**Kick-off: indoor radio-controlled advertising blimp**

Event agencies want to carry a client's slogan and a camera slowly over the crowd in exhibition and sports halls. They order one ship at a time, each with its own lettering. We expect to build 12 a year. Material, bought parts and outside work, with each ship's share of any tooling, should stay under 3,000 euros.

What it must do:

- **Slogan:** room on each side for lettering 3.2 m long and 0.5 m high.
- **Gas:** no more than 6.5 m³ of helium a fill. It must still lift the ship at 300 m above sea level and 25 °C, with gas of 99 % purity.
- **Payload:** 0.7 kg, camera and mount together. The camera weighs 280 g. Its body is 116 mm wide, 74 high and 42 deep, the lens stands out 46 mm more, and it has a 1/4-20 tripod thread.
- **View:** all round, and from 15° up to straight down, at 30°/s.
- **Flight:** 0.7 hours on a charge at 40 W average. Our chargers take 7.4 V packs.
- **Handling:** turn on the spot, hold against a side draught of 0.5 m/s, and stop from 1.5 m/s within 5 m.
- **Lost signal:** all propellers stop within 2 seconds and the ship comes down slowly. It must not go up to the roof.
- **Bumps:** 30 N on the camera or on whatever surrounds a propeller, without damage. A flat wall must not reach a blade.
- **Rough handling:** the camera's support takes three times the payload's weight.
- **Doors:** inflated and complete, it passes an opening 2.0 m wide and 2.5 m high.
- **Transport:** with the gas out, no stiff piece is longer than 2 m.

It flies indoors only, in dry halls. Processes and suppliers are open.

# The design

**What six cubic metres of gas will carry**

At 300 m and 25 °C, helium of 99 % purity lifts about 0.975 kg/m³. The 6.5 m³ limit would therefore carry 6.3 kg. I settle on 5.85 m³, which lifts 5.70 kg on that worst day and 6.01 kg at sea level and 20 °C.

The ship comes to about 5.8 kg, including 0.2 kg of steel shot. The shot bag holds up to 600 g, so the crew can weigh the ship off slightly heavy. With the motors off, it then sinks.

**A hull long enough for the words**

A hull three diameters long with this volume would measure 4.6 by 1.54 m and save about 0.26 kg of film. Its nearly straight flank would be only 3.0 m long, which is too short for the slogan.

I take 5.8 m by 1.38 m. Between stations 1113 and 4845 the side slopes by no more than 10°, which gives 3.7 m for lettering.

The skin is gas-tight polyurethane film, 0.1 mm thick but drawn at 0.25. At 125 g/m², 20 m² weighs 2.5 kg, the largest item aboard. Four gores are formed over one quarter pad and butt-welded under 15 mm tapes. The side tapes run under the lettering, which I accept for the sake of having only four seams.

The gores stop at station 110 and leave a 123 mm opening for the welding anvil. A conical disc that carries the fill valve is glued over it last.

**Steering where no air flows**

Rudders do nothing at hover. Three small reversing thrusters work across the ship instead, one in each upright fin and one on the nose. Pushing opposite ways, nose and tail turn it on the spot. Pushing together, they move it sideways.

I estimate 0.8 N from each 5-inch propeller. With the tail throttled to balance the nose, that gives 1.5 N. A 0.5 m/s draught on about 6.5 m² of side makes 0.5 × 1.2 × 0.25 × 6.5 = 1.0 N.

Each tail propeller turns in a 150 mm hole in the fin, with 11.5 mm around the tips, so the fin is its guard. The fins are 6 mm frames of PET foam faced with polyester film. They are held by hook-and-loop tape and bracing lines.

The nose ring swivels through 180°, so the same thruster also lifts or lowers the nose. Its thrust line crosses the swivel axis, so a micro servo rated at 0.18 N m turns it directly.

**Two main propellers on one tilting shaft**

Separate lift and cruise motors would add mass and controllers. Two 50 W motors on one shaft that tilts 120° each way do both jobs, at about 2.5 N each.

Reversing controllers provide the brakes. The ship, its gas and the air it drags along make about 7.7 kg. Stopping from 1.5 m/s takes 8.7 J, or 3.5 m at an estimated 2.5 N astern.

The shaft is an 8 × 1.5 mm tube, and the motor leads run inside it. A 30 N bump on a guard's outer edge, 338 mm from the centreline, puts 4.3 N m on the section at a lead slot. The section modulus there is about 18 mm³, so the stress is about 235 MPa. That is the yield range of 6061 aluminium, so the shaft is 7075-T6.

The guards are 168 mm in the bore, 7.8 mm clear of the blades. They pass the hull by about 80 mm at the closest tilt. Their eight struts are 4 mm thick. A 30 N knock from the side, midway along a strut 71 mm long and 7.2 mm deep there, gives 30 × 71 / 4 / 19, or about 28 MPa, against some 45 for sintered nylon. At 2.6 mm thick it would be 66 MPa. A knock on the rim from ahead, taken by one strut alone, gives about the same as the side knock.

**One gear station, used three times**

Pan needs 360° and thrust 240°, but a standard servo gives 180°. Special servos cost more, so an acetal wheel of 48 teeth drives a pinion of 24 on thrust, pan and camera tilt alike.

The servo's 1.2 N m becomes 0.6 N m, which I rate at 0.45 after losses. The needs are small:

- **Thrust:** about 0.28 kg, 30 mm off the axis, asks 0.08 N m.
- **Camera tilt:** even the whole 0.7 kg, 40 mm off, would ask 0.27 N m.
- **Pan:** the axis is upright and has only friction and the twist of its leads to overcome.

Thrust and tilt run in pairs of 688 bearings, pan in two 6801. The pan spindle is hollow and lined, with 8.4 mm clear for two leads and their servo plugs.

**Hanging a gondola from a soft skin**

Fixing the gondola straight to the film would concentrate its pull and fix its trim. It hangs instead on two rails, 234 mm apart, held in nylon eyes on welded patches. Four clamps let it slide 100 mm either way until the ship floats level. The rails pull out for packing and measure 1.80 m with their caps.

Each rail is 8 × 0.5 mm aluminium tube. The gondola's 2.2 kg puts 5.4 N on each clamp. A 30 N side knock at the camera's floor, 470 mm below the rails, adds 30 N to each clamp of one rail. Midway in a 490 mm span, counted as if the rail ended at its eyes, that gives 35 × 490 / 4 / 20.8, or about 210 MPa, against a yield of roughly 240. With the camera looking down, its hood hangs 496 mm below the rails. The clamps stand 234 mm apart across and 303 mm along, so a slanting knock there adds 40 N to one of them. That makes about 270 MPa, which is too much. A 1 mm wall would bring it down to about 160, for 0.1 kg more on the pair. Two slack safety lines back the rails up.

The tail is heavy, so five stainless plates of 47 g sit under the nose cone. Moving the gondola about 280 mm forward would replace them. It would also carry the thrust shaft from 194 to over 470 mm ahead of the centre of lift, and upward thrust would then pitch the ship more. I keep the plates.

**Making twelve a year**

The cost aim rules out moulds for the solid parts. Gondola, yoke and cradle are laser-cut 3 mm plywood with tabs and slots, which locate themselves for gluing. Plywood weighs about 2 kg/m², against 2.7 for 1 mm aluminium that would also need folding.

Eyes, clips, guards, motor mounts and the nose unit's dish, cone and ring are sintered nylon. Bores that matter are drilled or reamed afterwards. Housings and spindles are turned. Gears, collars, servos, motors and bearings are stock.

**Leads, assembly and service**

A 7.4 V, 5,000 mAh pack feeds a fused power board, with an arming switch in its plus line. Tail and nose leads run along the belly in clips and unplug at the gondola. The gondola's aft lead ends in a plug and its fore lead in a socket, so they can't be swapped.

The build runs in this order:

1. Patches go on the open gores, then the seams are welded and the tail closed.
2. The loose eyes, saddles and clips are bonded on.
3. Fins and nose unit follow, then the rails with their own eyes.
4. The gondola, built and tested on the bench, is hung last.

Battery straps, plugs, screws and hook-and-loop tape all open for service.

**Check against the brief**

- **Slogan:** met, 3.7 m long, on a hull at least 0.97 m deep there.
- **Helium:** 5.85 m³ as drawn. The 6.2 m³ asked for below is also within the limit but rests on guessed weights, so it is to be checked once the new parts are drawn.
- **Lift on the worst day:** missed with all that the ship has still to carry. 5.70 kg against 5.6 kg without shot leaves 0.1 kg at best, and lettering must come out of that. With grilles, couplings and thicker rails to carry as well, the hull must grow, to about 6.2 m³ if they and the lettering stay within 0.3 kg: 0.35 × 0.975 adds 0.34 kg of lift, for some 0.1 kg more film.
- **Payload:** not shown yet. The camera leaves 420 g for its mount, whose mass has to be added up with the new couplings, then weighed.
- **View:** met in angle and speed, 360°, 20° up and 100° down at 30°/s. But the aerial's thin lead crosses the picture on one bearing. That stays open: the aerial must move, or the buyer must say whether its lead may show.
- **Flight time:** 28 Wh from a 37 Wh pack, to be tested.
- **Handling:** nose and tail thrusters turn it on the spot, 1.5 N stands against 1.0 N of draught, and it stops in 3.5 m. All to be tested.
- **Lost signal:** the receiver's failsafe is set to one second, to be tested. The ship then sinks by its surplus weight; how much of it keeps the descent slow has still to be worked out.
- **Bumps:** missed on paper at the servos and the rails, the rest to be tested. Shaft and guard struts hold by calculation; the rails need the 1 mm wall. A knock on the lens hood, 66 mm from the pan axis, makes 2.0 N m and forces the servo round; a guard's rim does the same to the thrust servo, and the nose ring's to the nose servo. Their gears are the weak spot. Each servo drive needs an overload coupling that gives way before the gears suffer, at a torque still to be worked out, and then returns to its old angle, so that thrust and camera still point where the pilot sets them. The foam fins round the tail propellers and the nose ring on its stalk are not worked out for 30 N, and must be before release.
- **Blades against a flat wall:** met with the guards at rest; how far they give under 30 N is to be tested. From straight ahead, a wall meets a spinner or a propeller nut first. The guards don't keep fingers out from front or back. All five propellers need grilles on both sides that do, and the weight and thrust these cost have to be worked out. None of the changes in this list is drawn yet, and all of them hold up the release.
- **Three times the payload:** 20.6 N gives about 9 MPa in the cradle floor, against 40 or more for birch plywood along its face grain, which must run from cheek to cheek. The yoke's glued joints and the glued eyes are to be tested.
- **Door:** met, 1.38 m wide and 2.11 m high with the aerial, and some 3 cm more each way with the larger hull.
- **Transport:** met, 1.80 m.
- **Cost:** not costed. Parts, outside work and the share of tooling must be priced against the 3,000 euros before release. Stock gears and servos, laser-cut plywood and printed nylon serve it.

design.py (build123d, millimetres) builds the pieces and their assembly, and ends with product, the parts list, where each made piece names the folder of its shop programs. Part 1 of 3:

FILE: design.py
import math

from build123d import *

# Indoor advertising blimp. x runs from the tail to the nose, y to port. A clock angle runs round the hull from the top to starboard.

# Hull: tangent arcs from the nose aft, then a cone
NOSE_X = 5800
AXIS_Z = 1415
SLOPES = (90, 55, 25, 10, 3, -9, -28)
RADII = (170, 1200, 1800, 2200, 16600, 1750)
TAIL_X = 40
FILM = 0.25
SEAMS = (0, 90, 180, 270)
SEAM_GAP = 0.15  # each side of a butt seam, under its tape
SEAM_W = 15
GORE_X, TAPE_DEEP = 110, 12  # the open tail is the way in for the welder's anvil; the tapes end this far behind the nose tip
TAIL_DISC_X, NOSE_DISC_DEEP = 135, 24  # each disc laps the gores and the tapes' ends by 25 or more
VALVE_X, VALVE_FLANGE_X, VALVE_THREAD, VALVE_PITCH, VALVE_GRIP = 6, 60, 24, 2, 12  # M24 x 2

# What is bonded to the hull
PATCH_D, PATCH_ROLL = 80, 695
EYE_H, EYE_FOOT, EYE_LENGTH, EYE_WALL = 14, (40, 30, 1), 14, 2
RAIL_EYES_X, LOCK_EYE_X = (2870, 3350, 4320), 3840  # each rail slides in three eyes, is clamped in the fourth, and pulls out for packing with one cap off
LOCK_SCREW, LOCK_LUG, LOCK_POCKET = 8, 9, 1.5  # from the rail's axis, across both lugs, depth of the nut's pocket
TIE_EYES_X = (1360, 1645)
RAIL_Y, RAIL_D, RAIL_WALL = 117, 8, 0.5
RAIL_X = (2700, 4490)
RAIL_ROLL = 16400
CAP_D, CAP_GRIP = 12, 8  # soft caps on the rails' ends, each under a chafe patch
SADDLE, SADDLE_BASE, SADDLE_WAY = 20, 0.8, (7, 4.4)
ANCHOR_D, ANCHOR_ROLL = 44, 350  # a line's saddle stands on a seam tape or on a patch of its own, which spreads the pull
CLIP_ROLL = 600  # saddles and clips have hollow feet, so that the glue takes all over
CLIP_SLIT, CLIP_FLARE = 0.9, 30  # the cores of a lead snap through one by one
LEAD_LIFT = 3.2  # of the belly leads over the skin
AFT_CLIPS_X = (2970, 2600, 2200, 1800, 1400, 1000)
FORE_CLIPS_X = (3730, 4140, 4550, 4960, 5280, 5520, 5760)
FIN_CLIPS = ((620, 185), (260, 191))  # station, clock
SAFETY_EYES, SAFETY_SAG = ((3000, 175), (3590, 175)), 95  # the gondola's two safety lines have patched eyes of their own
TAIL_PLUG_X, AFT_PLUG_X, FORE_PLUG_X, NOSE_PLUG_X = 820, 3050, 3650, 5660  # the gondola and the nose unit unplug; the two tail motors share one plug
BEDDED = 0.03  # a foot dents the film

# Fins
FIN_X = (-15, 680)
FIN_SPAN, FIN_HEEL, FIN_CORNER = 500, 38, 35
FIN_CORE, FIN_SKIN = 6, 0.025  # a frame of structural PET foam, 150 kg/m3, faced on both sides with polyester film
FIN_T = FIN_CORE + 2 * FIN_SKIN
FIN_RIM, FIN_RIB, FIN_RIBS_X, FIN_SPAR, FIN_RING, FIN_PAD, FIN_FILLET = 14, 12, (230, 450), 30, 200, 44, 5
FIN_HOLE, FIN_HOLE_AT = 150, (118, 194)
ROOT_X, ROOT_LENGTH, ROOT_TAPE_W, ROOT_TAPE_T = 150, 460, 25, 2.5  # hook-and-loop tape
STRIP_H, STRIP_T = 8, 5
BRACE_HOLES, ANCHOR_X = ((40, 480), (590, 480)), 630  # bracing lines run to an anchor between each two fins
EYELET_BORE, EYELET_D, EYELET_FLANGE = 3, 5, (10, 0.5)

# Spiders and nose ring
SPOKES = (30, 150, 270)
SPOKE_W, SPIDER_T, SPIDER_HUB = 9, 2.5, 22
FOOT_R, FOOT = 86, (18, 22)
SPOKE_R = (SPIDER_HUB / 2, FOOT_R - FOOT[0] / 2 + 1)
LEAD_TIE_R, LEAD_TIE, LEAD_TIE_HEAD, LEAD_D = 70, (2.5, 1), 4, 2.6  # a cable tie outside the blades' circle holds each thruster's lead behind a spoke
FOOT_SPIGOT, FOOT_WASHER = 6, (2.7, 12, 0.8)  # the screw clamps on the spigot, not on the foam
RING_D, RING_BORE, RING_T, RING_EDGE, RING_GUSSET = 200, 160, 6, 2, 32
RING_AHEAD = 150

# Motors: can, base, height, core, shaft, propeller hub; screw, holes
THRUSTER = dict(d=18, base=3, high=14, core=13, shaft=2, hub=6, screw=2, pitch=0.4, holes=((6, 0), (0, 6), (-6, 0), (0, -6)))  # M2 on a 12 circle
MAIN = dict(d=28, base=4, high=24, core=22, shaft=3, hub=7, screw=3, pitch=0.5, holes=((9.5, 0), (0, 8), (-9.5, 0), (0, -8)))  # M3 on a 16 x 19 cross
ADAPTER_D, ADAPTER_OVER = 5, 7  # M5
THRUSTER_BACK = THRUSTER["high"] + THRUSTER["hub"] / 2
BLADE_ANGLES = (55, 0, 35)  # upper, lower, nose

# Nose swivel, heights from the nose tip
DISH_R, DISH_T, DISH_RIM_R, DISH_RIM_Z = 52, 1.2, 41, 2
NOSE_TAPE_D, NOSE_TAPE_T = 100, 2.5  # the nose unit pulls off its hook-and-loop disc for packing
CONE_SCREWS_R, CONE_SCREWS, CONE_EAR_W, CONE_EAR_T, CONE_WALL = 45.5, (60, 180, 300), 10, 2.5, 1.8
CONE_SKIRT_Z = 10
TRIM_D, TRIM_T, TRIM_PLATES = 70, 2, 5  # plates of 47 g under the cone balance the tail; up to six go on the two studs, as each ship needs
TRIM_WINDOW, TRIM_SLOT = (-23, 12, -10, 10), 6  # they drop over the servo and its lead
TRIM_STUDS, TRIM_SEAT = ((0, 24), (0, -24)), (11, 1.2)  # hexagon pockets in the back of the dish, under its tape, keep the studs from turning with their lock nuts
MICRO_Z, MICRO_HOLES_X, MICRO_HORN = 18, (-19.3, 8.3), (12, 14.5)
MICRO_BODY_X, MICRO_W = (-17, 6), 12
STALK_Z, STALK_D, STALK_LENGTH, STALK_TIP = 29.5, 7.95, 34.5, 0.5
STALK_HEAD, STALK_SLOT = (16, 6), (5.1, 3.8)
BUSH_BORE, BUSH_D, BUSH_FLANGE, BUSH_LENGTH = 8, 10, (15, 1), 4.5
BUSH_SEAT, BUSH_SEAT_Z = BUSH_D - 0.06, (36.8, 46.8)
SOCKET_Z, SOCKET_W, SOCKET_BORE, RING_PIN_Z, RING_PIN = 48.1, 15, 8, 58, 2.6  # 0.6 of end play
STAY_LUG, STAY_LUG_D, STAY_LUG_T, STAY_X = (15, 43), 7, 2.4, 5710  # three stays keep the dish from rocking on the soft nose

# Gondola, from the underside of its lower deck on the pan axis
GONDOLA_X, GONDOLA_DROP = 3295, 925
PLY, PLAY, TAB = 3, 0.2, 24
SIDE_Y, SIDE_LENGTH, SIDE_Z = 110, 300, (-6, 220)
END_X, END_H = 140, 218
UPPER_Z = 118
DECK_TABS_X, END_TABS_Z = (-95, 0, 95), (35, 180)
CLAMPS_X, CLAMP_DROP, CLAMP_W, CLAMP_LENGTH, CLAMP_BORE, EAR_R = (-135, 168), 16, 8, 12, 8.1, 8  # the gondola slides 100 each way before a clamp meets an eye
EAR_ROOTS = ((-135, 204), (140, 202))
INSERT_D, INSERT_LENGTH, INSERT_FLANGE = 4.2, 2.6, (6.5, 0.6)  # captive M3 nuts, pressed into the far side of the plywood
INSERT_HOLE = INSERT_D - 0.1
RIB_X, RIB_H, RIB_FLAT, RIB_END, RIB_TABS_Y, RIB_TAB = 19, 24, 30, 12, (-55, 55), (6, 8)  # two ribs carry the pan bearings across to the sides
WINDOW_R = 5
SIDE_WINDOWS = (*((x, x + 36, 194, 211) for x in range(-128, 128, 44)),
                *((x0, x1, 134, 186) for x0, x1 in ((-132, -86), (-78, -54), (-46, -22), (-14, 32), (40, 98), (106, 132))),
                (-132, -102, 16, 105), (-94, -22, 16, 105), (-14, 36, 16, 105), (44, 132, 16, 62))
END_WINDOWS = ((-100, -15, 128, 208), (15, 100, 128, 208), (-100, -6, 12, 110), (6, 100, 12, 110))
UPPER_WINDOWS = ((-132, -116, -60, 60), (-98, -62, -42, 42), (-132, -52, 66, 101), (-44, 8, -101, -5), (-44, 8, 5, 101), (58, 132, -101, -5), (58, 132, 5, 101))
LOWER_WINDOWS = ((-132, -106, -101, 101), (-88, -52, -26, 26), (-98, -32, -101, -58), (-98, -32, 58, 101), (-12, 12, -101, -32), (54, 90, -26, 26), (32, 100, -101, -58), (108, 132, -101, 84))

# Gear station, alike on three axes, with stock gears and collars: heights from the plate's face on the gear side
MODULE, PINION_TEETH, GEAR_TEETH, BACKLASH = 1, 24, 48, 0.05  # the mesh is set within the play of the servo's screws
CENTRES = MODULE * (PINION_TEETH + GEAR_TEETH) / 2
SERVO_BODY_X, SERVO_W, SERVO_DEEP, SERVO_LUG_T = (-10, 30), 20, 29, 2.5  # standard servo, 40 x 20
SERVO_HOLES = [(x, y) for x in (-14, 34) for y in (-5, 5)]  # 48 x 10
HORN_Z, HORN_T, HORN_PILOT, HORN_HOLES = 13.5, 3, 6, ((7, 0), (-7, 0))
GEAR_W, GEAR_LIGHTS, GEAR_LIGHT_D, GEAR_LIGHT_R = 5, 6, 8, 15.5
# Bearing, its inner ring, the nose that bears on that ring only, hub, collar, seat of the collar's M2.5 screw; the spindle's bore, length, flange and holes
LIGHT = dict(bore=8, d=16, race=10.6, nose=10.4, hub=18, collar=20, screw=(7, 3.5, 4.5), way=0, length=25, flange=32, holes=((0, 12.5), (0, -12.5)))  # 688, on thrust and tilt
HEAVY = dict(bore=12, d=21, race=14.9, nose=14.4, hub=21, collar=25, screw=(9.2, 4, 4.5), way=9.1, length=54, flange=36, holes=((14.5, 0), (0, 14.5), (-14.5, 0), (0, -14.5)))  # 6801, on pan: a servo plug passes through
BEARING_W, SEAT_FIT, SPINDLE_FIT = 5, 0.01, 0.02  # M7, g6
HOUSING_D, HOUSING_T, HOUSING_BOSS, HOUSING_H, HOUSING_BORE, HOUSING_SPIGOT = 34, 2, 20, 8, 13.5, (16, 1.4)
HOUSING_HOLES = ((0, 13.5), (0, -13.5))
PAN_BODY, PAN_BORE, PAN_FLANGE, PAN_TOP, PAN_SCREWS_R, PAN_SCREWS = 24, 18.8, (37, 4.5), 15, 15.5, (45, 135, 225, 315)  # one housing holds both pan bearings
NOSE_H, HUB_GAP = 1, 0.5  # the gap takes the plywood's tolerance
PINION_W, PINION_H, PINION_SCREW_Z = 7, 15.5, 12
HUB_SCREWS, HUB_SCREW_LENGTH, FLAT_DEEP, FLAT_LENGTH = (0, -90), 5, 0.4, 5  # two M3 set screws clamp each pinion on two flats of its shaft; they are tightened to 0.25 N m, which the hollow shafts bear
COLLAR_H, COLLAR_SLIT, COLLAR_BORE = 8, 1, 5  # a slit collar is set to its bearing
SPINDLE_T, CENTRE_HOLE = 2.5, 3
SPINDLE_Z = HOUSING_H + PINION_H + HUB_GAP + PLY
SPINDLE_FLAT_Z = SPINDLE_Z - HOUSING_H - PINION_SCREW_Z
LINER = (8.4, 9)
LEAD_IN = 0.3

# Main thrust: a motor pod in a guard ring on each end of the tilting shaft; heights from the shaft's axis
SHAFT_X, SHAFT_Z, SHAFT_D, SHAFT_WALL = 118, 88, 7.96, 1.5  # tube 8 x 1.5, centreless ground
MOTOR_Y = 250
POD_D, POD_FACE, POD_TAIL, POD_WALL = 30, 17, (6, -25), 4
POD_VENT, POD_WAY_X, POD_WAY = 7, 21, 5  # the way for cooling air, and where the leads come out of the arm
SPINNER = (20, 22)  # across, long
MAIN_PROPELLER = (6, 4.5)  # inches across and of pitch, three blades: 2.5 N and 0.04 N m at 9000 rpm
GUARD_BORE, GUARD_DEEP, GUARD_WALL, GUARD_LIP = 168, 20, 1.6, 4  # the ring has room to give under a knock without meeting the blades
GUARD_HUB, GUARD_FLOOR, GUARD_PLAY = (37, 9), 2.5, 0.3  # its hub is a cup over the pod, clamped under the motor
STRUTS, STRUT_W, STRUT_TIP = 8, 4, 4.5  # they keep the ring round, and each bears a knock alone
MOTOR_Z = POD_FACE + GUARD_FLOOR
MOUNT_X, MOUNT_STOP, MOUNT_D, MOUNT_ARM, MOUNT_GRIP = (10, 42), 28, 14, (15, 17, 4), 10
MOUNT_SCREW, NOTCH_DEEP, NOTCH_LENGTH = (36, -5.05), 0.5, 3.4  # the clamp screw lies in a notch of the shaft, which clocks the mount and keeps it on
SHAFT_HALF = MOTOR_Y - MOUNT_STOP
SHAFT_SLOT_Y, SHAFT_SLOT, GROMMET_T = 28, (23, 4.6), 0.4
SHAFT_FLAT_Y, SHAFT_NOTCH_Y = SIDE_Y + PLY + HOUSING_H + PINION_SCREW_Z, MOTOR_Y - MOUNT_SCREW[0]

# Camera mount
PAN_POSE = -20
YOKE_X, YOKE_Y, PIVOT_Z = 100, 28, -200
ARCH = ((112, -19), (112, -152), (126, PIVOT_Z), (103, -280), (80, PIVOT_Z), (88, -152), (88, -80), (70, -66))
ARCH_EYE, ARCH_EYE_Z = (42, 16), -44
YOKE_TAB, TOP_TABS_X, CHEEK_TABS = 20, (-60, 60), (0, 140)
CHEEK_FOOT = 26
CRADLE_X = YOKE_X - SPINDLE_Z
CRADLE_DROP, CRADLE_HALF, CRADLE_TAB, CRADLE_TABS_Y = 38, 34, 16, (-18, 18)
CAGE_LOW, CAGE_EDGE, CAGE_R = -62, 5, 3  # the cradle is a cage: floor, roof, two cheeks, and a front frame round the lens
FRONT_Y = PLY - CRADLE_HALF
FRONT_SHOULDER, FRONT_HALF, FRONT_BAR, FRONT_GRIP_X = (0, 10), 61, 9, -38  # its lower corners are gussets; the wider one covers the camera's grip
FRONT_TAB_Z, FLOOR_TABS_X, FLOOR_TAB, ROOF_TABS_X = -18, (-62, 62), 10, (-30, 30)
ROOF_Z, ROOF_W = 59, 36
CHEEK_HEEL, CHEEK_BACK, CHEEK_WINDOW = -26, -10, (-29, 5, 22, 50)
CAMERA_W, CAMERA_H, CAMERA_Y, TRIPOD_Y, TRIPOD_D = 116, 74, (-10, 32), 10, 6.35  # 1/4-20 UNC
LENS_AT, LENS_LENGTH = (20, -2), 46
HOOD_THREAD, HOOD_GRIP, HOOD_BORE, HOOD_D, HOOD_LENGTH = 49, 4, 42, 56, 10  # filter thread M49 x 0.75
CAMERA_STRAP_X, CAMERA_SOCKET_X = -19, -40  # the strap keeps the camera if its screw works loose

# Electrics
BOARD, BOARD_CORNER, BOARD_T, BOARD_X, SPACER_H = (64, 112), 3, 1.6, -80, 6
BOARD_HOLES = [(u, v) for u in (-27, 27) for v in (-51, 51)]
XT60, XT30, LEAD_PLUG = (15.6, 8.2, 13, 9), (10.2, 5.2, 9, 6), (16, 6, 14, 10)  # width, thickness, socket, plug
XT60_AT = ((-22, -28), (-22, 28))  # battery, arming switch
XT30_AT = [(24, v) for v in (0, 10, 20, 30, 40)]  # upper tail, starboard, port, lower tail, nose
SERVO_OUTLETS, SERVO_INLETS = ([(u, v) for v in (-40, -30, -20, -10)] for u in (21, 27))  # thrust, pan, tilt, swivel: the servo's plug, and its signal from the receiver
XH_AT = ((-10, -50), (2, 50), (10, -50))  # receiver, video, battery voltage
XH_NAMES, XH_POLES = ("Supply", "Video", "Sense"), (2, 4, 3)  # each has its own number of poles, so that no lead fits another's socket
XT60_PITCH, XT60_HOLE, XT30_PITCH, XT30_HOLE, XH_PITCH, XH_HOLE = 7.2, 4.5, 5, 1.8, 2.5, 1
XH = [(poles * XH_PITCH + 2.4, 5.8, 7, 3) for poles in XH_POLES]
CONTROLLER_X, MAIN_CONTROLLER, SMALL_CONTROLLER = 30, (42, 22, 8), (28, 14, 6)
MAIN_CONTROLLERS_Y, SMALL_CONTROLLERS_Y = (16, -16), (-48, 48, 78)  # port, starboard; upper, lower, nose
BULLET, BULLET_PITCH = (3, 2, 7, 7), 6  # sleeve, pin, socket, plug: they pass through the thrust shaft one by one
RECEIVER, RECEIVER_AT = (46, 32, 14), (-94, -84)
SIGNAL, CHANNELS, CHANNEL_PITCH = (7.6, 2.4, 4, 6), 11, 2.54  # three-pin servo plugs: nine channels, the supply and the battery voltage
VIDEO, VIDEO_AT = (40, 26, 9), (68, 86)
BATTERY, BATTERY_X, STRAPS_Y, STRAP_W, STRAP_T = (138, 46, 25), 72, (-40, 40), 16, 1
BALLAST_X, BALLAST_LENGTH, BALLAST_GRAMS = -70, 120, 200  # under the centre of lift: shot is added or taken out until the ship slowly sinks, and the trim stays
SWITCH_Z, SWITCH_THREAD = 190, 12
AERIAL_AT, AERIAL_THREAD = (112, 98), 6

PAYLOAD, KNOCK = 0.7, 30  # kg of camera and mount; N when the ship bumps into something
M2_CLEAR, M25_CLEAR, M3_CLEAR, M3_POCKET, M3_HEAD_ROOM, PILOT = 2.4, 2.9, 3.4, 5.8, 6.4, 1.8
LOW = (Align.CENTER, Align.CENTER, Align.MIN)
HIGH = (Align.CENTER, Align.CENTER, Align.MAX)


def sin(angle):
    return math.sin(math.radians(angle))


def cos(angle):
    return math.cos(math.radians(angle))


def polar(r, angle):
    return r * cos(angle), r * sin(angle)


def skin(slope, off=0):
    """Station and radius where the hull has this slope, off outside its skin."""
    x, r = NOSE_X, 0
    for radius, a, b in zip(RADII, SLOPES, SLOPES[1:]):
        if slope < a:
            b = max(slope, b)
            x, r = x - radius * (sin(a) - sin(b)), r + radius * (cos(b) - cos(a))
    return x + off * sin(slope), r + off * cos(slope) * (slope < 90)


def slope_at(x):
    for radius, a, b in zip(RADII, SLOPES, SLOPES[1:]):
        if x >= skin(b)[0]:
            return math.degrees(math.asin(sin(a) - (skin(a)[0] - x) / radius))
    return SLOPES[-1]


def radius_at(x, off=0):
    slope = slope_at(x)
    x0, r0 = skin(slope, off)
    return r0 - (x - x0) * sin(slope) / cos(slope)


def meridian(off, tail_x):
    """Draws the hull's profile from the nose tip to a station on the tail cone, and gives its two ends."""
    for a, b in zip(SLOPES, SLOPES[1:]):
        ThreePointArc(skin(a, off), skin((a + b) / 2, off), skin(b, off))
    end = (tail_x, radius_at(tail_x, off))
    Line(skin(SLOPES[-1], off), end)
    return skin(SLOPES[0], off), end


def film_section(plane, inner, tail_x):
    with BuildSketch(plane) as section:
        with BuildLine():
            for a, b in zip(meridian(inner, tail_x), meridian(inner + FILM, tail_x)):
                Line(a, b)
        make_face()
    return section.sketch


# Each rail is one arc under the belly, lowest at the hull's greatest girth
GIRTH_X, GIRTH_R = skin(0)
RAIL_LOW = -math.sqrt((GIRTH_R + EYE_H) ** 2 - RAIL_Y ** 2)


def rail_angle(x):
    return math.degrees(math.asin((x - GIRTH_X) / RAIL_ROLL))


def on_rail(x):
    """A place on the rail, from its lowest point, with x along it."""
    return Pos(x - GIRTH_X, 0, RAIL_ROLL * (1 - cos(rail_angle(x)))) * Rot(0, -rail_angle(x), 0)


EAR_HOLES = [(p.X, p.Z) for p in ((Pos(GIRTH_X - GONDOLA_X, 0, RAIL_LOW + GONDOLA_DROP) * on_rail(GONDOLA_X + x) * Pos(0, 0, -CLAMP_DROP)).position for x in CLAMPS_X)]


# ---- Envelope

def make_gore():
    with BuildPart() as gore:
        revolve(film_section(Plane.XY, -FILM, GORE_X), Axis.X, 360 / len(SEAMS))
        split(bisect_by=Plane.XY.offset(SEAM_GAP))
        split(bisect_by=Plane.ZX.offset(SEAM_GAP))
    return gore.part


def make_seam_tape():
    with BuildPart() as tape:
        revolve(film_section(Plane.XY.rotated((60, 0, 0)), 0, GORE_X), Axis.X, 60)
        Box(NOSE_X - TAPE_DEEP, SEAM_W, 2 * GIRTH_R, align=(Align.MIN, Align.CENTER, Align.MIN), mode=Mode.INTERSECT)
    return tape.part


def over_tapes(start, off):
    """The cross of the four seam tapes, at their ends."""
    with BuildSketch(Plane.XY.offset(start + 4 * off)) as cross:
        with PolarLocations(0, len(SEAMS) // 2, angular_range=180):
            Rectangle(2 * RADII[0], SEAM_W + 8 * off)
    return cross.sketch


def nose_pad(off, deep):
    """The nose, off outside its skin, with a ridge over each seam tape."""
    with BuildPart() as pad:
        with Locations((0, 0, -RADII[0])):
            Sphere(RADII[0] + FILM + off, rotation=(0, 0, 45))
            extrude(over_tapes(-TAPE_DEEP, off), -RADII[0] / 2, mode=Mode.INTERSECT)
            Sphere(RADII[0] + off, rotation=(0, 0, 45))
        split(bisect_by=Plane.XY.offset(-deep))
    return pad.part


def tail_pad(off, start, end):
    """The tail cone between two stations, off outside its skin, with a ridge over each seam tape."""
    with BuildPart() as pad:
        with Locations((0, 0, -end)):
            Cone(radius_at(end, off + FILM), radius_at(start, off + FILM), end - start, rotation=(0, 0, 45), align=LOW)
            extrude(over_tapes(-GORE_X, off), -end, mode=Mode.INTERSECT)
            Cone(radius_at(end, off), radius_at(start, off), end - start, rotation=(0, 0, 45), align=LOW)
    return pad.part


def make_nose_disc():
    with BuildPart() as disc:
        add(nose_pad(FILM, NOSE_DISC_DEEP))
        add(nose_pad(0, NOSE_DISC_DEEP + 1), mode=Mode.SUBTRACT)
    return disc.part


def make_tail_disc():
    with BuildPart() as disc:
        add(tail_pad(FILM, TAIL_X, TAIL_DISC_X))
        add(tail_pad(0, TAIL_X - 1, TAIL_DISC_X + 1), mode=Mode.SUBTRACT)
    return disc.part


def make_fill_valve():
    face, wall, bore = TAIL_X - 0.2, 1.5, 8
    with BuildPart() as valve:
        with BuildSketch():
            Polygon((VALVE_X, bore), (face, bore), (face, radius_at(face, FILM)), (VALVE_FLANGE_X, radius_at(VALVE_FLANGE_X, FILM)), (VALVE_FLANGE_X, radius_at(VALVE_FLANGE_X, wall)),
                    (face - wall, radius_at(face - wall, wall)), (face - wall, VALVE_THREAD / 2), (VALVE_X, VALVE_THREAD / 2), align=None)
        revolve(axis=Axis.X)
    return valve.part


def make_valve_cap():
    with BuildPart() as cap:
        with Locations((0, 0, -VALVE_GRIP)):
            Cylinder(VALVE_THREAD / 2 + 3, VALVE_GRIP + 12, align=LOW)
        fillet(cap.edges().sort_by(Axis.Z)[-1], 3)
        Cylinder(VALVE_THREAD / 2, VALVE_GRIP, align=HIGH, mode=Mode.SUBTRACT)
    return cap.part


def make_load_patch(d=PATCH_D, roll=PATCH_ROLL):
    with BuildPart() as patch:
        with BuildSketch(Plane.YZ):
            with Locations((0, -roll)):
                Circle(roll + FILM)
                Circle(roll, mode=Mode.SUBTRACT)
        extrude(amount=d, both=True)
        Cylinder(d / 2, d, mode=Mode.INTERSECT)
    return patch.part


def make_anchor_patch():
    return make_load_patch(ANCHOR_D, ANCHOR_ROLL)


def nut_pocket(deep):
    """Keeps an M3 nut from turning; its floor is at the place given."""
    with BuildSketch() as hexagon:
        RegularPolygon(M3_POCKET / 2, 6, major_radius=False)
    return extrude(hexagon.sketch, deep, mode=Mode.PRIVATE)


def make_rail_eye(lock=False):
    length, width, thick = EYE_FOOT
    high, bore = EYE_H - FILM, CLAMP_BORE if lock else RAIL_D + 0.3
    with BuildPart() as eye:
        with BuildSketch(Plane.XY.offset(thick)):
            RectangleRounded(length, width, 10)
        extrude(amount=-2 * thick)
        with Locations((0, 0, -PATCH_ROLL - FILM)):
            Cylinder(PATCH_ROLL + FILM, 2 * length, rotation=(0, 90, 0), mode=Mode.SUBTRACT)
        with BuildSketch(Plane.YZ):
            with Locations((0, thick)):
                Trapezoid(8, high - thick, 77, align=(Align.CENTER, Align.MIN))
            with Locations((0, high)):
                Circle(RAIL_D / 2 + EYE_WALL)
                if lock:
                    Rectangle(LOCK_LUG, LOCK_SCREW + 4.5, align=(Align.CENTER, Align.MIN))
                Circle(bore / 2, mode=Mode.SUBTRACT)
        extrude(amount=EYE_LENGTH / 2, both=True)
        chamfer(eye.edges().filter_by(GeomType.CIRCLE).filter_by(lambda e: abs(e.radius - bore / 2) < 0.01), 0.5)
        if lock:
            with Locations((0, 0, high)):
                Box(length, 1, length, align=LOW, mode=Mode.SUBTRACT)
            with Locations(Plane.XZ * Pos(0, high + LOCK_SCREW)):
                Hole(M3_CLEAR / 2)
                with Locations((0, 0, LOCK_LUG / 2 - LOCK_POCKET)):
                    add(nut_pocket(2), mode=Mode.SUBTRACT)
    return eye.part


def make_lock_eye():
    return make_rail_eye(True)


def make_line_saddle(roll=ANCHOR_ROLL + FILM):
    wide, high = SADDLE_WAY
    with BuildPart() as saddle:
        with BuildSketch():
            RectangleRounded(SADDLE, SADDLE, 5)
        extrude(amount=SADDLE_BASE, both=True)
        with Locations((0, 0, -roll)):
            Cylinder(roll, 2 * SADDLE, rotation=(0, 90, 0), mode=Mode.SUBTRACT)
        with BuildSketch(Plane.YZ):
            with Locations((0, SADDLE_BASE)):
                RectangleRounded(wide + 2.4, 2 * high + 2.4, 2.4)
                RectangleRounded(wide, 2 * high, 1.2, mode=Mode.SUBTRACT)
                Rectangle(SADDLE, SADDLE, align=(Align.CENTER, Align.MAX), mode=Mode.SUBTRACT)
        extrude(amount=2.5, both=True)
    return saddle.part


def make_lead_clip():
    throat = SADDLE_BASE + SADDLE_WAY[1] + 0.3
    with BuildPart() as clip:
        add(make_line_saddle(CLIP_ROLL))
        with BuildSketch(Plane.YZ):
            with Locations((0, throat)):
                Rectangle(CLIP_SLIT, 2, align=(Align.CENTER, Align.MAX))
                Polygon(*((side * (CLIP_SLIT / 2 + r * sin(CLIP_FLARE)), r * cos(CLIP_FLARE)) for side, r in ((-1, 0), (1, 0), (1, 2), (-1, 2))), align=None)
        extrude(amount=SADDLE, both=True, mode=Mode.SUBTRACT)
    return clip.part


def make_rail():
    start = on_rail(RAIL_X[0])
    with BuildPart() as rail:
        with BuildSketch(Plane(start * Rot(0, 90, 0))):
            Circle(RAIL_D / 2)
            Circle(RAIL_D / 2 - RAIL_WALL, mode=Mode.SUBTRACT)
        revolve(axis=Axis((0, 0, RAIL_ROLL), (0, -1, 0)), revolution_arc=rail_angle(RAIL_X[1]) - rail_angle(RAIL_X[0]))
    return rail.part


def make_rail_cap():
    with BuildPart() as cap:
        with Locations((0, 0, -CAP_GRIP)):
            Cylinder(CAP_D / 2, CAP_GRIP + CAP_D / 2, align=LOW)
        fillet(cap.edges().sort_by(Axis.Z)[-1], CAP_D / 2 - 1)
        Cylinder(RAIL_D / 2 - 0.02, CAP_GRIP, align=HIGH, mode=Mode.SUBTRACT)
    return cap.part


# ---- Fins and thrusters

def fin_outline():
    off = FILM + ROOT_TAPE_T
    rear, front = FIN_X
    knee, toe = skin(SLOPES[-1], off), (front, radius_at(front, off))
    heel = (knee[0] + (knee[1] - FIN_HEEL) * cos(SLOPES[-1]) / sin(SLOPES[-1]), FIN_HEEL)
    with BuildSketch() as outline:
        with BuildLine():
            Polyline(toe, (front, FIN_SPAN), (rear, FIN_SPAN), (rear, FIN_HEEL), heel, knee)
            ThreePointArc(knee, skin((SLOPES[-1] + slope_at(front)) / 2, off), toe)
        make_face()
        fillet(outline.vertices().filter_by(lambda v: v.Y > FIN_SPAN - 1 or v.X < rear + 1), FIN_CORNER)
    return outline.sketch


def fin_windows(thruster):
    """What is cut out of a fin's core. It leaves a rim, two ribs, a pad at each eyelet, and a ring and a spar that carry the thruster between root and brace."""
    with BuildSketch() as bays:
        add(fin_outline())
        offset(amount=-FIN_RIM - FIN_FILLET)
        with Locations(*((x, 0) for x in FIN_RIBS_X)):
            Rectangle(FIN_RIB + 2 * FIN_FILLET, 2 * FIN_SPAN, mode=Mode.SUBTRACT)
        holes(BRACE_HOLES, FIN_PAD + 2 * FIN_FILLET)
        if thruster:
            holes([FIN_HOLE_AT], FIN_RING + 2 * FIN_FILLET)
            add(SlotCenterPoint(FIN_HOLE_AT, BRACE_HOLES[0], FIN_SPAR + 2 * FIN_FILLET, mode=Mode.PRIVATE), mode=Mode.SUBTRACT)
    with BuildSketch() as rounded:
        for bay in bays.faces().filter_by(lambda f: f.area > FIN_PAD ** 2):
            add(Face(bay.outer_wire().offset_2d(FIN_FILLET)))
    return rounded.sketch


def fin_layer(thruster, thick):
    with BuildPart() as layer:
        with BuildSketch():
            add(fin_outline())
            holes(BRACE_HOLES, EYELET_D + 0.1)
            if thruster:
                with Locations(FIN_HOLE_AT):
                    holes([(0, 0)], FIN_HOLE)
                    holes([polar(FOOT_R, a) for a in SPOKES], FOOT_SPIGOT + 2 * PLAY)
        extrude(amount=thick, dir=(0, 0, 1))
    return layer.part


def make_fin(thruster):
    with BuildPart() as fin:
        add(fin_layer(thruster, FIN_CORE))
        extrude(fin_windows(thruster), FIN_CORE, dir=(0, 0, 1), mode=Mode.SUBTRACT)
    return fin.part


def make_upright_fin():
    return make_fin(True)


def make_side_fin():
    return make_fin(False)


def make_upright_facing():
    return fin_layer(True, FIN_SKIN)


def make_side_facing():
    return fin_layer(False, FIN_SKIN)


def make_root_strip():
    with BuildPart() as strip:
        with BuildSketch():
            Trapezoid(ROOT_LENGTH, STRIP_H, 45, align=Align.MIN)
        extrude(amount=STRIP_T)
    return strip.part


def make_root_tape():
    with BuildPart() as tape:
        Box(ROOT_LENGTH, ROOT_TAPE_W, ROOT_TAPE_T, align=(Align.MIN, Align.CENTER, Align.MIN))
    return tape.part


def spider_arms(face):
    """The motor plate and three arms that slope up to the plane of the propeller."""
    (inner, outer), seat = SPOKE_R, -THRUSTER_BACK
    with BuildPart() as arms:
        with Locations((0, 0, seat)):
            Cylinder(SPIDER_HUB / 2, SPIDER_T, align=HIGH)
        for angle in SPOKES:
            with BuildSketch(Plane.XZ.rotated((0, 0, angle))):
                Polygon((0, seat - SPIDER_T), (inner, seat - SPIDER_T), (outer, face - SPIDER_T), (FOOT_R, face - SPIDER_T), (FOOT_R, face), (outer, face), (inner, seat), (0, seat), align=None)
            extrude(amount=SPOKE_W / 2, both=True)
        with Locations((0, 0, seat)):
            Hole(2.5)
            with Locations(*THRUSTER["holes"]):
                Hole(M2_CLEAR / 2)
    return arms.part


def make_spider():
    with BuildPart() as spider:
        add(spider_arms(-FIN_T / 2))
        with BuildSketch(Plane.XY.offset(-FIN_T / 2)):
            with PolarLocations(FOOT_R, len(SPOKES), SPOKES[0]):
                RectangleRounded(*FOOT, 4)
        extrude(amount=-SPIDER_T)
        with PolarLocations(FOOT_R, len(SPOKES), SPOKES[0]):
            Cylinder(FOOT_SPIGOT / 2, FIN_T)
            Hole(M25_CLEAR / 2)
    return spider.part


def make_nose_ring():
    mouth = SOCKET_Z - RING_AHEAD
    depth = STALK_Z + STALK_LENGTH + 2.5 - SOCKET_Z
    with BuildPart() as ring:
        with BuildSketch(Plane.YZ.offset(-RING_D / 2)):
            Ellipse(RING_GUSSET, SOCKET_W / 2 - 1)  # the rim swells toward the socket
        extrude(amount=RING_D / 4)
        Cylinder(RING_D / 2 - RING_EDGE - 0.5, 2 * SOCKET_W, mode=Mode.INTERSECT)
        Cylinder(RING_BORE / 2 + RING_EDGE + 0.5, 2 * SOCKET_W, mode=Mode.SUBTRACT)
        with BuildSketch(Plane.XZ):
            with Locations(((RING_D + RING_BORE) / 4, 0)):
                RectangleRounded((RING_D - RING_BORE) / 2, RING_T, RING_EDGE)
        revolve(axis=Axis.Z)
        add(spider_arms(SPIDER_T / 2))
        with BuildSketch(Plane.YZ.offset(mouth)):
            RectangleRounded(SOCKET_W, SOCKET_W, 2.5)
        extrude(amount=1 - RING_BORE / 2 - mouth)
        with Locations(Plane.YZ.offset(mouth) * Rot(180, 0, 0)):
            CounterSinkHole(SOCKET_BORE / 2, SOCKET_BORE / 2 + 0.5, depth, 90)
        with Locations((RING_PIN_Z - RING_AHEAD, 0)):
            Hole(M25_CLEAR / 2)
    return ring.part


def make_lead_tie():
    (wide, thick), half = LEAD_TIE, SPOKE_W / 2
    with BuildPart() as tie:
        with BuildSketch(Plane.YZ) as loop:
            Polygon((half, 0), (half, SPIDER_T), (-half, SPIDER_T), (-half, 0), (-LEAD_D / 4, -LEAD_D), (LEAD_D / 4, -LEAD_D), align=None)
            inside = loop.sketch_local
            offset(amount=thick)
            add(inside, mode=Mode.SUBTRACT)
        extrude(amount=wide / 2, both=True)
        with Locations((0, 0, -LEAD_D)):
            Box(LEAD_TIE_HEAD, LEAD_TIE_HEAD, LEAD_TIE_HEAD, align=HIGH)
    return tie.part


def make_stator(motor):
    with BuildPart() as stator:
        Cylinder(motor["d"] / 2, motor["base"], align=LOW)
        with Locations(*motor["holes"]):
            Hole(motor["screw"] / 2)
        with Locations((0, 0, motor["base"])):
            Cylinder(motor["shaft"] + 1.5, 1, align=LOW)
            with Locations((0, 0, 1)):
                Cylinder(motor["core"] / 2, motor["high"] - motor["base"] - 3.1, align=LOW)
        Hole(motor["shaft"] / 2 + 0.02)
    return stator.part


def make_rotor(motor):
    skirt, high = motor["base"] + 0.5, motor["high"]
    with BuildPart() as rotor:
        with Locations((0, 0, high)):
            Cylinder(motor["d"] / 2, high - skirt, align=HIGH)
        chamfer(rotor.edges().sort_by(Axis.Z)[-1], 1)
        Cylinder(motor["core"] / 2 + 0.3, high - 2, align=LOW, mode=Mode.SUBTRACT)
        with Locations((0, 0, high)):
            Cylinder(motor["shaft"] / 2, high - 0.5, align=HIGH)
            Cylinder(ADAPTER_D / 2, motor["hub"] + ADAPTER_OVER, align=LOW)
    return rotor.part


def make_propeller(inches, pitch, hub, hand=1, blades=2):
    tip, lead = inches * 25.4 / 2, pitch * 25.4
    stations = ((0.05, 0.07, 0.045), (0.2, 0.13, 0.028), (0.45, 0.19, 0.02), (0.75, 0.16, 0.014), (0.93, 0.11, 0.011), (1, 0.05, 0.008))  # radius, chord, thickness
    with BuildPart() as blade:
        for r, chord, thick in stations:
            with BuildSketch(Plane.YZ.offset(r * tip)):
                with Locations((0, hub / 2)):
                    Ellipse(chord * tip / 2, thick * tip / 2, rotation=hand * min(math.degrees(math.atan(lead / (2 * math.pi * r * tip))), 28))
        loft()
    with BuildPart() as propeller:
        Cylinder(6.5, hub, align=LOW)
        with PolarLocations(0, blades):
            add(blade.part)
        Hole(ADAPTER_D / 2 + 0.05)
    return propeller.part


def make_starboard_propeller():
    return make_propeller(*MAIN_PROPELLER, MAIN["hub"], -1, 3)


def make_port_propeller():
    return mirror(make_starboard_propeller(), Plane.XZ)


def make_spinner():
    d, length = SPINNER
    with BuildPart() as spinner:
        with BuildSketch(Plane.XZ):
            with BuildLine():
                Polyline((1, length), (0, length), (0, 0), (d / 2, 0))
                TangentArc((d / 2, 0), (1, length), tangent=(0, 1))
            make_face()
        revolve(axis=Axis.Z)
        Cylinder(ADAPTER_D / 2, ADAPTER_OVER + 2, align=LOW, mode=Mode.SUBTRACT)  # M5
        with Locations(Plane.XZ * Pos(0, ADAPTER_OVER + 6)):
            Hole(1.25)  # for a tommy bar
    return spinner.part


# ---- Nose swivel

def make_nose_tape():
    ball = RADII[0] + FILM
    with BuildPart() as tape:
        with BuildSketch(Plane.XZ):
            with Locations((0, -ball)):
                Circle(ball + NOSE_TAPE_T)
                Circle(ball, mode=Mode.SUBTRACT)
            Rectangle(NOSE_TAPE_D / 2, 40, align=(Align.MIN, Align.CENTER), mode=Mode.INTERSECT)
        revolve(axis=Axis.Z)
    return tape.part


def make_nose_dish():
    ball = RADII[0] + FILM + NOSE_TAPE_T
    with BuildPart() as dish:
        with BuildSketch(Plane.XZ):
            with Locations((0, -ball)):
                Circle(ball + DISH_T)
            with Locations((DISH_RIM_R, DISH_RIM_Z)):
                Rectangle(DISH_T, 20, align=Align.MAX)
            Rectangle(DISH_R, 40, align=(Align.MIN, Align.CENTER), mode=Mode.INTERSECT)
        revolve(axis=Axis.Z)
        with Locations((0, 0, DISH_RIM_Z)):
            with Locations(*(polar(CONE_SCREWS_R, a) for a in CONE_SCREWS)):
                Cylinder(3.5, 12, align=HIGH)
                Cylinder(PILOT / 2, 6, align=HIGH, mode=Mode.SUBTRACT)
            with Locations(*TRIM_STUDS):
                Cylinder(TRIM_SEAT[0] / 2, 12, align=HIGH)
                Hole(M3_CLEAR / 2)
                with Locations(Pos(0, 0, -TRIM_SEAT[1]) * Rot(180, 0, 0)):
                    add(nut_pocket(12), mode=Mode.SUBTRACT)
        with Locations((DISH_RIM_R, 0, DISH_RIM_Z)):
            Box(6, 8, 5.5, align=HIGH, mode=Mode.SUBTRACT)  # way out for the servo lead
        with Locations((0, 0, MICRO_Z)):
            with Locations((MICRO_BODY_X[0] - 0.2, 0)):
                Box(5, 8, MICRO_Z + 2, align=(Align.MAX, Align.CENTER, Align.MAX))
            with Locations((MICRO_BODY_X[1] + 0.2, 0)):
                with Locations((0, 4)):
                    Box(5, 13, MICRO_Z + 2, align=(Align.MIN, Align.MAX, Align.MAX))
                with Locations((0, -3, -11)):
                    Box(5, 8, 4.5, align=(Align.MIN, Align.MIN, Align.MAX), mode=Mode.SUBTRACT)  # open to the side, from which the servo slides in with its lead
            with Locations(*((x, 0) for x in MICRO_HOLES_X)):
                Cylinder(PILOT / 2, 6, align=HIGH, mode=Mode.SUBTRACT)
        with BuildSketch(Plane.XZ):
            with Locations((0, -ball)):
                Circle(ball)
            Rectangle(2 * DISH_R, 60, align=(Align.MIN, Align.CENTER), mode=Mode.INTERSECT)
        revolve(axis=Axis.Z, mode=Mode.SUBTRACT)
    return dish.part


def make_nose_cone():
    low, high = BUSH_SEAT_Z
    tip, wall = BUSH_FLANGE[0] / 2 + 1, CONE_WALL
    shoulder = tip + (DISH_RIM_R - tip) * (high - low) / (high - CONE_SKIRT_Z) - wall
    with BuildPart() as cone:
        with BuildSketch(Plane.XZ):
            Polygon((DISH_RIM_R - wall, DISH_RIM_Z), (DISH_RIM_R, DISH_RIM_Z), (DISH_RIM_R, CONE_SKIRT_Z), (tip, high), (BUSH_SEAT / 2, high), (BUSH_SEAT / 2, low), (shoulder, low),
                    (DISH_RIM_R - wall, CONE_SKIRT_Z), align=None)
        revolve(axis=Axis.Z)
        with BuildSketch(Plane.XY.offset(DISH_RIM_Z)):
            with PolarLocations(CONE_SCREWS_R - 3, len(CONE_SCREWS), CONE_SCREWS[0]):
                SlotCenterToCenter(6, CONE_EAR_W)
            Circle(DISH_RIM_R - wall - 0.3, mode=Mode.SUBTRACT)
            with PolarLocations(CONE_SCREWS_R, len(CONE_SCREWS), CONE_SCREWS[0]):
                Circle(M2_CLEAR / 2, mode=Mode.SUBTRACT)
        extrude(amount=CONE_EAR_T)
        for angle in CONE_SCREWS:
            with BuildSketch(Plane.XZ.rotated((0, 0, angle))):
                with Locations(STAY_LUG):
                    Circle(STAY_LUG_D / 2)
                    Rectangle(STAY_LUG[0] - tip, STAY_LUG_D, align=(Align.MAX, Align.CENTER))
                    Circle(1, mode=Mode.SUBTRACT)
            extrude(amount=STAY_LUG_T / 2, both=True)
        chamfer(cone.edges().filter_by(GeomType.CIRCLE).filter_by(lambda e: abs(e.radius - BUSH_SEAT / 2) < 0.01), LEAD_IN)
    return cone.part


def make_trim_plate():
    with BuildPart() as plate:
        with BuildSketch() as outline:
            Circle(TRIM_D / 2)
            x0, x1, y0, y1 = TRIM_WINDOW
            with Locations((x0, y0)):
                Rectangle(x1 - x0, y1 - y0, align=Align.MIN, mode=Mode.SUBTRACT)
            Rectangle(TRIM_D, TRIM_SLOT, align=(Align.MIN, Align.CENTER), mode=Mode.SUBTRACT)
            fillet(outline.vertices(), TRIM_T / 2)
            holes(TRIM_STUDS)
        extrude(amount=TRIM_T)
    return plate.part


def make_nose_servo():
    rear, front = MICRO_BODY_X
    with BuildPart() as servo:
        with Locations(((rear + front) / 2, 0)):
            with Locations((0, 0, -16)):
                Box(front - rear, MICRO_W, 22.5, align=LOW)
            Box(32, MICRO_W, 2, align=LOW)
        Cylinder(5.8, 10.5, align=LOW)
        with Locations(*((x, 0) for x in MICRO_HOLES_X)):
            Hole(M2_CLEAR / 2)
        with Locations((0, 0, 4)):
            Cylinder(2.42, 10, align=LOW, mode=Mode.SUBTRACT)
    return servo.part


def make_nose_servo_horn():
    with BuildPart() as horn:
        with BuildSketch(Plane.XY.offset(MICRO_HORN[0])):
            SlotOverall(STALK_HEAD[0], 5, rotation=90)
        extrude(amount=MICRO_HORN[1] - MICRO_HORN[0])
        with Locations((0, 0, MICRO_HORN[0])):
            Cylinder(2.4, 7.9, align=HIGH)
    return horn.part


def make_stalk():
    with BuildPart() as stalk:
        Cylinder(STALK_HEAD[0] / 2, STALK_HEAD[1], align=LOW)
        Cylinder(STALK_D / 2, STALK_LENGTH, align=LOW)
        chamfer(stalk.edges().sort_by(Axis.Z)[-1], STALK_TIP)
        Box(STALK_SLOT[0], 2 * STALK_HEAD[0], STALK_SLOT[1], align=LOW, mode=Mode.SUBTRACT)  # takes the servo's horn
        with Locations(Plane.XZ * Pos(0, RING_PIN_Z - STALK_Z)):
            Hole(RING_PIN / 2)
    return stalk.part


def make_bush(bore, d, length, flange):
    with BuildPart() as bush:
        Cylinder(flange[0] / 2, flange[1], align=LOW)
        Cylinder(d / 2, length, align=HIGH)
        with Locations((0, 0, flange[1])):
            CounterSinkHole(bore / 2, bore / 2 + LEAD_IN, 2 * length, 90)
    return bush.part


# ---- Plywood frames

def windows(sizes):
    for x0, x1, y0, y1 in sizes:
        with Locations(((x0 + x1) / 2, (y0 + y1) / 2)):
            RectangleRounded(x1 - x0, y1 - y0, WINDOW_R, mode=Mode.SUBTRACT)


def holes(points, d=M3_CLEAR):
    with Locations(*points):
        Circle(d / 2, mode=Mode.SUBTRACT)


def slots(points, length, width):
    with Locations(*points):
        Rectangle(length + PLAY, width + PLAY, mode=Mode.SUBTRACT)


def servo_holes(place):
    """The window of a servo beside its axis, and the holes of its inserts."""
    with Locations(place * Pos(CENTRES, 0)):
        slots([(sum(SERVO_BODY_X) / 2, 0)], SERVO_BODY_X[1] - SERVO_BODY_X[0] + PLAY, SERVO_W + PLAY)
        holes(SERVO_HOLES, INSERT_HOLE)


def station_holes(place):
    """The seat of a bearing housing, and the servo beside it."""
    with Locations(place):
        holes([(0, 0)], HOUSING_SPIGOT[0] + PLAY)
        holes(HOUSING_HOLES, INSERT_HOLE)
    servo_holes(place)


def make_side_plate():
    low, high = SIDE_Z
    with BuildPart() as plate:
        with BuildSketch():
            with Locations((0, low)):
                RectangleRounded(SIDE_LENGTH, high - low, WINDOW_R, align=(Align.CENTER, Align.MIN))
            for root, hole in zip(EAR_ROOTS, EAR_HOLES):
                SlotCenterPoint((Vector(root) + Vector(hole)) / 2, hole, 2 * EAR_R)
            windows(SIDE_WINDOWS)
            holes(EAR_HOLES)
            slots([(x, z + PLY / 2) for x in DECK_TABS_X for z in (0, UPPER_Z)], TAB, PLY)
            slots([(side * (END_X + PLY / 2), z) for side in (-1, 1) for z in END_TABS_Z], PLY, TAB)
            slots([(side * (RIB_X + PLY / 2), PLY + RIB_TAB[0]) for side in (-1, 1)], PLY, RIB_TAB[1])
            station_holes(Pos(SHAFT_X, SHAFT_Z) * Rot(0, 0, 180))
        extrude(amount=PLY)
    return plate.part


def make_end_frame():
    with BuildPart() as frame:
        with BuildSketch():
            Rectangle(2 * SIDE_Y, END_H, align=(Align.CENTER, Align.MIN))
            with Locations(*((0, z) for z in END_TABS_Z)):
                Rectangle(2 * (SIDE_Y + PLY), TAB)
            windows(END_WINDOWS)
            holes([(0, SWITCH_Z)], SWITCH_THREAD + PLAY)
        extrude(amount=PLY)
    return frame.part


def deck_outline():
    Rectangle(2 * END_X, 2 * SIDE_Y)
    with Locations(*((x, 0) for x in DECK_TABS_X)):
        Rectangle(TAB, 2 * (SIDE_Y + PLY))


def make_upper_deck():
    with BuildPart() as deck:
        with BuildSketch():
            deck_outline()
            windows(UPPER_WINDOWS)
            holes([(BOARD_X + u, v) for u, v in BOARD_HOLES], INSERT_HOLE)
        extrude(amount=PLY)
    return deck.part


def make_lower_deck():
    with BuildPart() as deck:
        with BuildSketch():
            deck_outline()
            windows(LOWER_WINDOWS)
            holes([(0, 0)], PAN_BODY + PLAY)
            holes([polar(PAN_SCREWS_R, a) for a in PAN_SCREWS])
            servo_holes(Rot(0, 0, 90))
            slots([(side * (RIB_X + PLY / 2), y) for side in (-1, 1) for y in RIB_TABS_Y], PLY, TAB)
            holes([AERIAL_AT], AERIAL_THREAD + PLAY)
            with Locations(*((x + side * (BATTERY[1] + PLY) / 2, y) for x in (BATTERY_X, BALLAST_X) for y in STRAPS_Y for side in (-1, 1))):
                SlotCenterToCenter(STRAP_W + 1, PLY, rotation=90, mode=Mode.SUBTRACT)
        extrude(amount=PLY)
    return deck.part


def make_deck_rib():
    with BuildPart() as rib:
        with BuildSketch():
            Polygon((-SIDE_Y, 0), (SIDE_Y, 0), (SIDE_Y, RIB_END), (RIB_FLAT, RIB_H), (-RIB_FLAT, RIB_H), (-SIDE_Y, RIB_END), align=None)
            with Locations((0, RIB_TAB[0])):
                Rectangle(2 * (SIDE_Y + PLY), RIB_TAB[1])
            with Locations(*((y, 0) for y in RIB_TABS_Y)):
                Rectangle(TAB, 2 * PLY)
        extrude(amount=PLY)
    return rib.part


def make_arch():
    with BuildPart() as arch:
        with BuildSketch() as outline:
            Polygon(*ARCH[::-1], *((-x, z) for x, z in ARCH), align=None)
            fillet(outline.vertices(), 4)
            with Locations((0, ARCH_EYE_Z)):
                SlotOverall(*ARCH_EYE, mode=Mode.SUBTRACT)
            slots([(x, PLY / 2 - SPINDLE_Z) for x in TOP_TABS_X], YOKE_TAB, PLY)
            slots([(side * (YOKE_X + PLY / 2), PIVOT_Z + z) for side in (-1, 1) for z in CHEEK_TABS], PLY, YOKE_TAB)
        extrude(amount=PLY, dir=(0, 0, 1))
    return arch.part


def make_yoke_cheek():
    top = -SPINDLE_Z - PIVOT_Z
    with BuildPart() as cheek:
        with BuildSketch():
            with Locations((top, 0)):
                Rectangle(top + CHEEK_FOOT, 2 * YOKE_Y, align=(Align.MAX, Align.CENTER))
            with Locations(*((x, 0) for x in CHEEK_TABS)):
                Rectangle(YOKE_TAB, 2 * (YOKE_Y + PLY))
            station_holes(Pos(0, 0))
            windows([(82, top - 8, -20, 20)])
        extrude(amount=PLY)
    return cheek.part


def make_yoke_top():
    with BuildPart() as top:
        with BuildSketch():
            Rectangle(2 * (YOKE_X + PLY), 2 * YOKE_Y)
            with Locations(*((x, 0) for x in TOP_TABS_X)):
                Rectangle(YOKE_TAB, 2 * (YOKE_Y + PLY))
            windows([(-92, -30, -17, 17), (30, 92, -17, 17)])
            holes([(0, 0)], HEAVY["bore"] + PLAY)
            holes(HEAVY["holes"], INSERT_HOLE)
        extrude(amount=PLY)
    return top.part

def make_cradle_cheek():
    low, high, front = CAGE_LOW, ROOF_Z + PLY + CAGE_EDGE, -CRADLE_HALF - CAGE_EDGE
    with BuildPart() as cheek:
        with BuildSketch() as outline:
            Polygon((front, low), (CHEEK_HEEL, low), (CRADLE_HALF, -CRADLE_DROP - PLY - CAGE_EDGE), (CRADLE_HALF, CHEEK_BACK), (FRONT_Y + ROOF_W + CAGE_EDGE, high), (front, high), align=None)
            fillet(outline.vertices(), WINDOW_R)
            windows([CHEEK_WINDOW])
            holes([(0, 0)], LIGHT["bore"] + PLAY)
            holes([(y, x) for x, y in LIGHT["holes"]], INSERT_HOLE)
            slots([*((y, -CRADLE_DROP - PLY / 2) for y in CRADLE_TABS_Y), (FRONT_Y + ROOF_W / 2, ROOF_Z + PLY / 2)], CRADLE_TAB, PLY)
            slots([(FRONT_Y - PLY / 2, FRONT_TAB_Z)], PLY, CRADLE_TAB)
        extrude(amount=PLY)
    return cheek.part


def make_cradle_front():
    high, (shoulder, neck) = ROOF_Z + PLY, FRONT_SHOULDER
    half = ((CRADLE_X, CAGE_LOW), (CRADLE_X, shoulder), (FRONT_HALF, neck), (FRONT_HALF, high))
    inside, sill, lintel = FRONT_HALF - FRONT_BAR, -CRADLE_DROP - PLY, high - FRONT_BAR
    with BuildPart() as front:
        with BuildSketch() as outline:
            Polygon(*half, *((-x, z) for x, z in half[::-1]), align=None)
            Polygon((FRONT_GRIP_X, sill), (inside, sill), (inside, lintel), (-inside, lintel), (-inside, neck), (FRONT_GRIP_X, shoulder), align=None, mode=Mode.SUBTRACT)
            fillet(outline.vertices(), CAGE_R)
            with Locations((CRADLE_X, FRONT_TAB_Z), (-CRADLE_X, FRONT_TAB_Z)):
                Rectangle(2 * PLY, CRADLE_TAB)
            slots([(x, sill + PLY / 2) for x in FLOOR_TABS_X], FLOOR_TAB, PLY)
            slots([(x, ROOF_Z + PLY / 2) for x in ROOF_TABS_X], CRADLE_TAB, PLY)
        extrude(amount=PLY)
    return front.part


def make_cradle_floor():
    with BuildPart() as floor:
        with BuildSketch():
            with Locations((0, FRONT_Y)):
                Rectangle(2 * CRADLE_X, CRADLE_HALF - FRONT_Y, align=(Align.CENTER, Align.MIN))
            with Locations(*((0, y) for y in CRADLE_TABS_Y)):
                Rectangle(2 * (CRADLE_X + PLY), CRADLE_TAB)
            with Locations(*((x, FRONT_Y) for x in FLOOR_TABS_X)):
                Rectangle(FLOOR_TAB, 2 * PLY)
            holes([(0, TRIPOD_Y)], 6.6)
            with Locations((CAMERA_STRAP_X, CAMERA_Y[0] - PLY / 2)):
                SlotCenterToCenter(STRAP_W + 1, PLY, mode=Mode.SUBTRACT)
        extrude(amount=PLY)
    return floor.part


def make_cradle_roof():
    rim = ROOF_W / 4
    with BuildPart() as roof:
        with BuildSketch():
            Rectangle(2 * CRADLE_X, ROOF_W)
            Rectangle(2 * (CRADLE_X + PLY), CRADLE_TAB)
            with Locations(*((x, -ROOF_W / 2) for x in ROOF_TABS_X)):
                Rectangle(CRADLE_TAB, 2 * PLY)
            windows([(rim - CRADLE_X, -rim / 2, -rim, rim), (rim / 2, CRADLE_X - rim, -rim, rim)])
        extrude(amount=PLY)
    return roof.part


def make_rail_clamp():
    foot = CLAMP_DROP + 5
    with BuildPart() as clamp:
        with BuildSketch(Plane.YZ):
            Circle(RAIL_D / 2 + 2.5)
            Rectangle(CLAMP_W, foot, align=(Align.CENTER, Align.MAX))
            Circle(CLAMP_BORE / 2, mode=Mode.SUBTRACT)
            Rectangle(1, foot, align=(Align.CENTER, Align.MAX), mode=Mode.SUBTRACT)
        extrude(amount=CLAMP_LENGTH / 2, both=True)
        with Locations(Plane.XZ * Pos(0, -CLAMP_DROP)):
            Hole(M3_CLEAR / 2)
    return clamp.part


# ---- Gear stations

def gear_outline(teeth):
    """Involute teeth at 20 degrees, one of them on +x."""
    pitch = MODULE * teeth / 2
    base, root, tip = pitch * cos(20), pitch - 1.25 * MODULE, pitch + MODULE

    def half(r):
        involute = lambda a: math.tan(a) - a
        return math.degrees((math.pi * MODULE / 2 - BACKLASH) / (2 * pitch) + involute(math.radians(20)) - involute(math.acos(min(base / r, 1))))

    with BuildSketch() as outline:
        with BuildLine():
            for k in range(teeth):
                mid = 360 * k / teeth
                for side in (-1, 1):
                    ThreePointArc(*(polar(r, mid + side * half(r)) for r in (root, pitch, tip)))
                ThreePointArc(*(polar(tip, mid + side * half(tip)) for side in (-1, 0, 1)))
                ThreePointArc(polar(root, mid + half(root)), polar(root, mid + 180 / teeth), polar(root, mid + 360 / teeth - half(root)))
        make_face()
    return outline.sketch


def hub_bore(size, high):
    """The reamed bore with a lead-in at each end."""
    with Locations(Pos(0, 0, high), Rot(180, 0, 0)):
        CounterSinkHole(size["bore"] / 2, size["bore"] / 2 + LEAD_IN, high, 90)


def make_pinion(size=LIGHT):
    with BuildPart() as pinion:
        extrude(Pos(0, 0, NOSE_H) * gear_outline(PINION_TEETH), PINION_W, dir=(0, 0, 1))
        Cylinder(size["nose"] / 2, NOSE_H, align=LOW)
        with Locations((0, 0, PINION_H)):
            Cylinder(size["hub"] / 2, PINION_H - NOSE_H - PINION_W, align=HIGH)
        hub_bore(size, PINION_H)
        with Locations(*(Rot(0, 0, angle) * Pos(0, 0, PINION_SCREW_Z) * Rot(0, 90, 0) for angle in HUB_SCREWS)):
            Cylinder(1.5, size["hub"], align=LOW, mode=Mode.SUBTRACT)  # M3
    return pinion.part


def make_pan_pinion():
    return make_pinion(HEAVY)


def make_servo_gear():
    with BuildPart() as gear:
        extrude(gear_outline(GEAR_TEETH), GEAR_W, dir=(0, 0, 1))
        with Locations((0, 0, GEAR_W)):
            Hole(HORN_PILOT / 2)
            with Locations(*HORN_HOLES):
                Hole(M3_CLEAR / 2)
            with PolarLocations(GEAR_LIGHT_R, GEAR_LIGHTS, 180 / GEAR_LIGHTS):
                Hole(GEAR_LIGHT_D / 2)
    return gear.part


def make_collar(size=LIGHT):
    outside = size["collar"]
    with BuildPart() as collar:
        Cylinder(size["nose"] / 2, NOSE_H, align=LOW)
        with Locations((0, 0, COLLAR_H)):
            Cylinder(outside / 2, COLLAR_H - NOSE_H, align=HIGH)
        chamfer(collar.edges().sort_by(Axis.Z)[-1], LEAD_IN)
        hub_bore(size, COLLAR_H)
        Box(outside, COLLAR_SLIT, COLLAR_H, align=(Align.MIN, Align.CENTER, Align.MIN), mode=Mode.SUBTRACT)
        with Locations(Pos(*size["screw"]) * Rot(-90, 0, 0)):
            Cylinder(COLLAR_BORE / 2, outside, align=LOW, mode=Mode.SUBTRACT)
            Cylinder(M25_CLEAR / 2, size["screw"][1], align=HIGH, mode=Mode.SUBTRACT)
            Cylinder(1.25, outside, align=HIGH, mode=Mode.SUBTRACT)  # M2.5
    return collar.part


def make_pan_collar():
    return make_collar(HEAVY)


def bearing_seat(size):
    seat = size["d"] - SEAT_FIT
    CounterSinkHole(seat / 2, seat / 2 + LEAD_IN, BEARING_W, 90)


def make_bearing_housing():
    with BuildPart() as housing:
        Cylinder(HOUSING_BOSS / 2, HOUSING_H, align=LOW)
        chamfer(housing.edges().sort_by(Axis.Z)[-1], LEAD_IN)
        Cylinder(HOUSING_D / 2, HOUSING_T, align=LOW)
        Cylinder(HOUSING_SPIGOT[0] / 2, HOUSING_SPIGOT[1], align=HIGH)
        with Locations((0, 0, HOUSING_H)):
            Hole(HOUSING_BORE / 2)
            bearing_seat(LIGHT)
        with Locations(*HOUSING_HOLES):
            Hole(M3_CLEAR / 2)
    return housing.part


def make_pan_housing():
    """Its flange lies on the lower deck, and its body reaches down through it."""
    below = PLY + HOUSING_H
    with BuildPart() as housing:
        with Locations((0, 0, -below)):
            Cylinder(PAN_BODY / 2, below + PAN_TOP, align=LOW)
        chamfer(housing.edges().filter_by(GeomType.CIRCLE), LEAD_IN)
        Cylinder(PAN_FLANGE[0] / 2, PAN_FLANGE[1], align=LOW)
        Hole(PAN_BORE / 2)
        with Locations(Pos(0, 0, PAN_TOP), Pos(0, 0, -below) * Rot(180, 0, 0)):
            bearing_seat(HEAVY)
        with Locations(*(polar(PAN_SCREWS_R, a) for a in PAN_SCREWS)):
            Hole(1.5)  # M3
    return housing.part


def flats(places, deep, length, size):
    """Flats across a shaft: at each place z points out of the shaft and x along it."""
    with Locations(*(place * Pos(0, 0, size["bore"] / 2 - deep) for place in places)):
        Box(length, size["bore"], 1, align=LOW, mode=Mode.SUBTRACT)
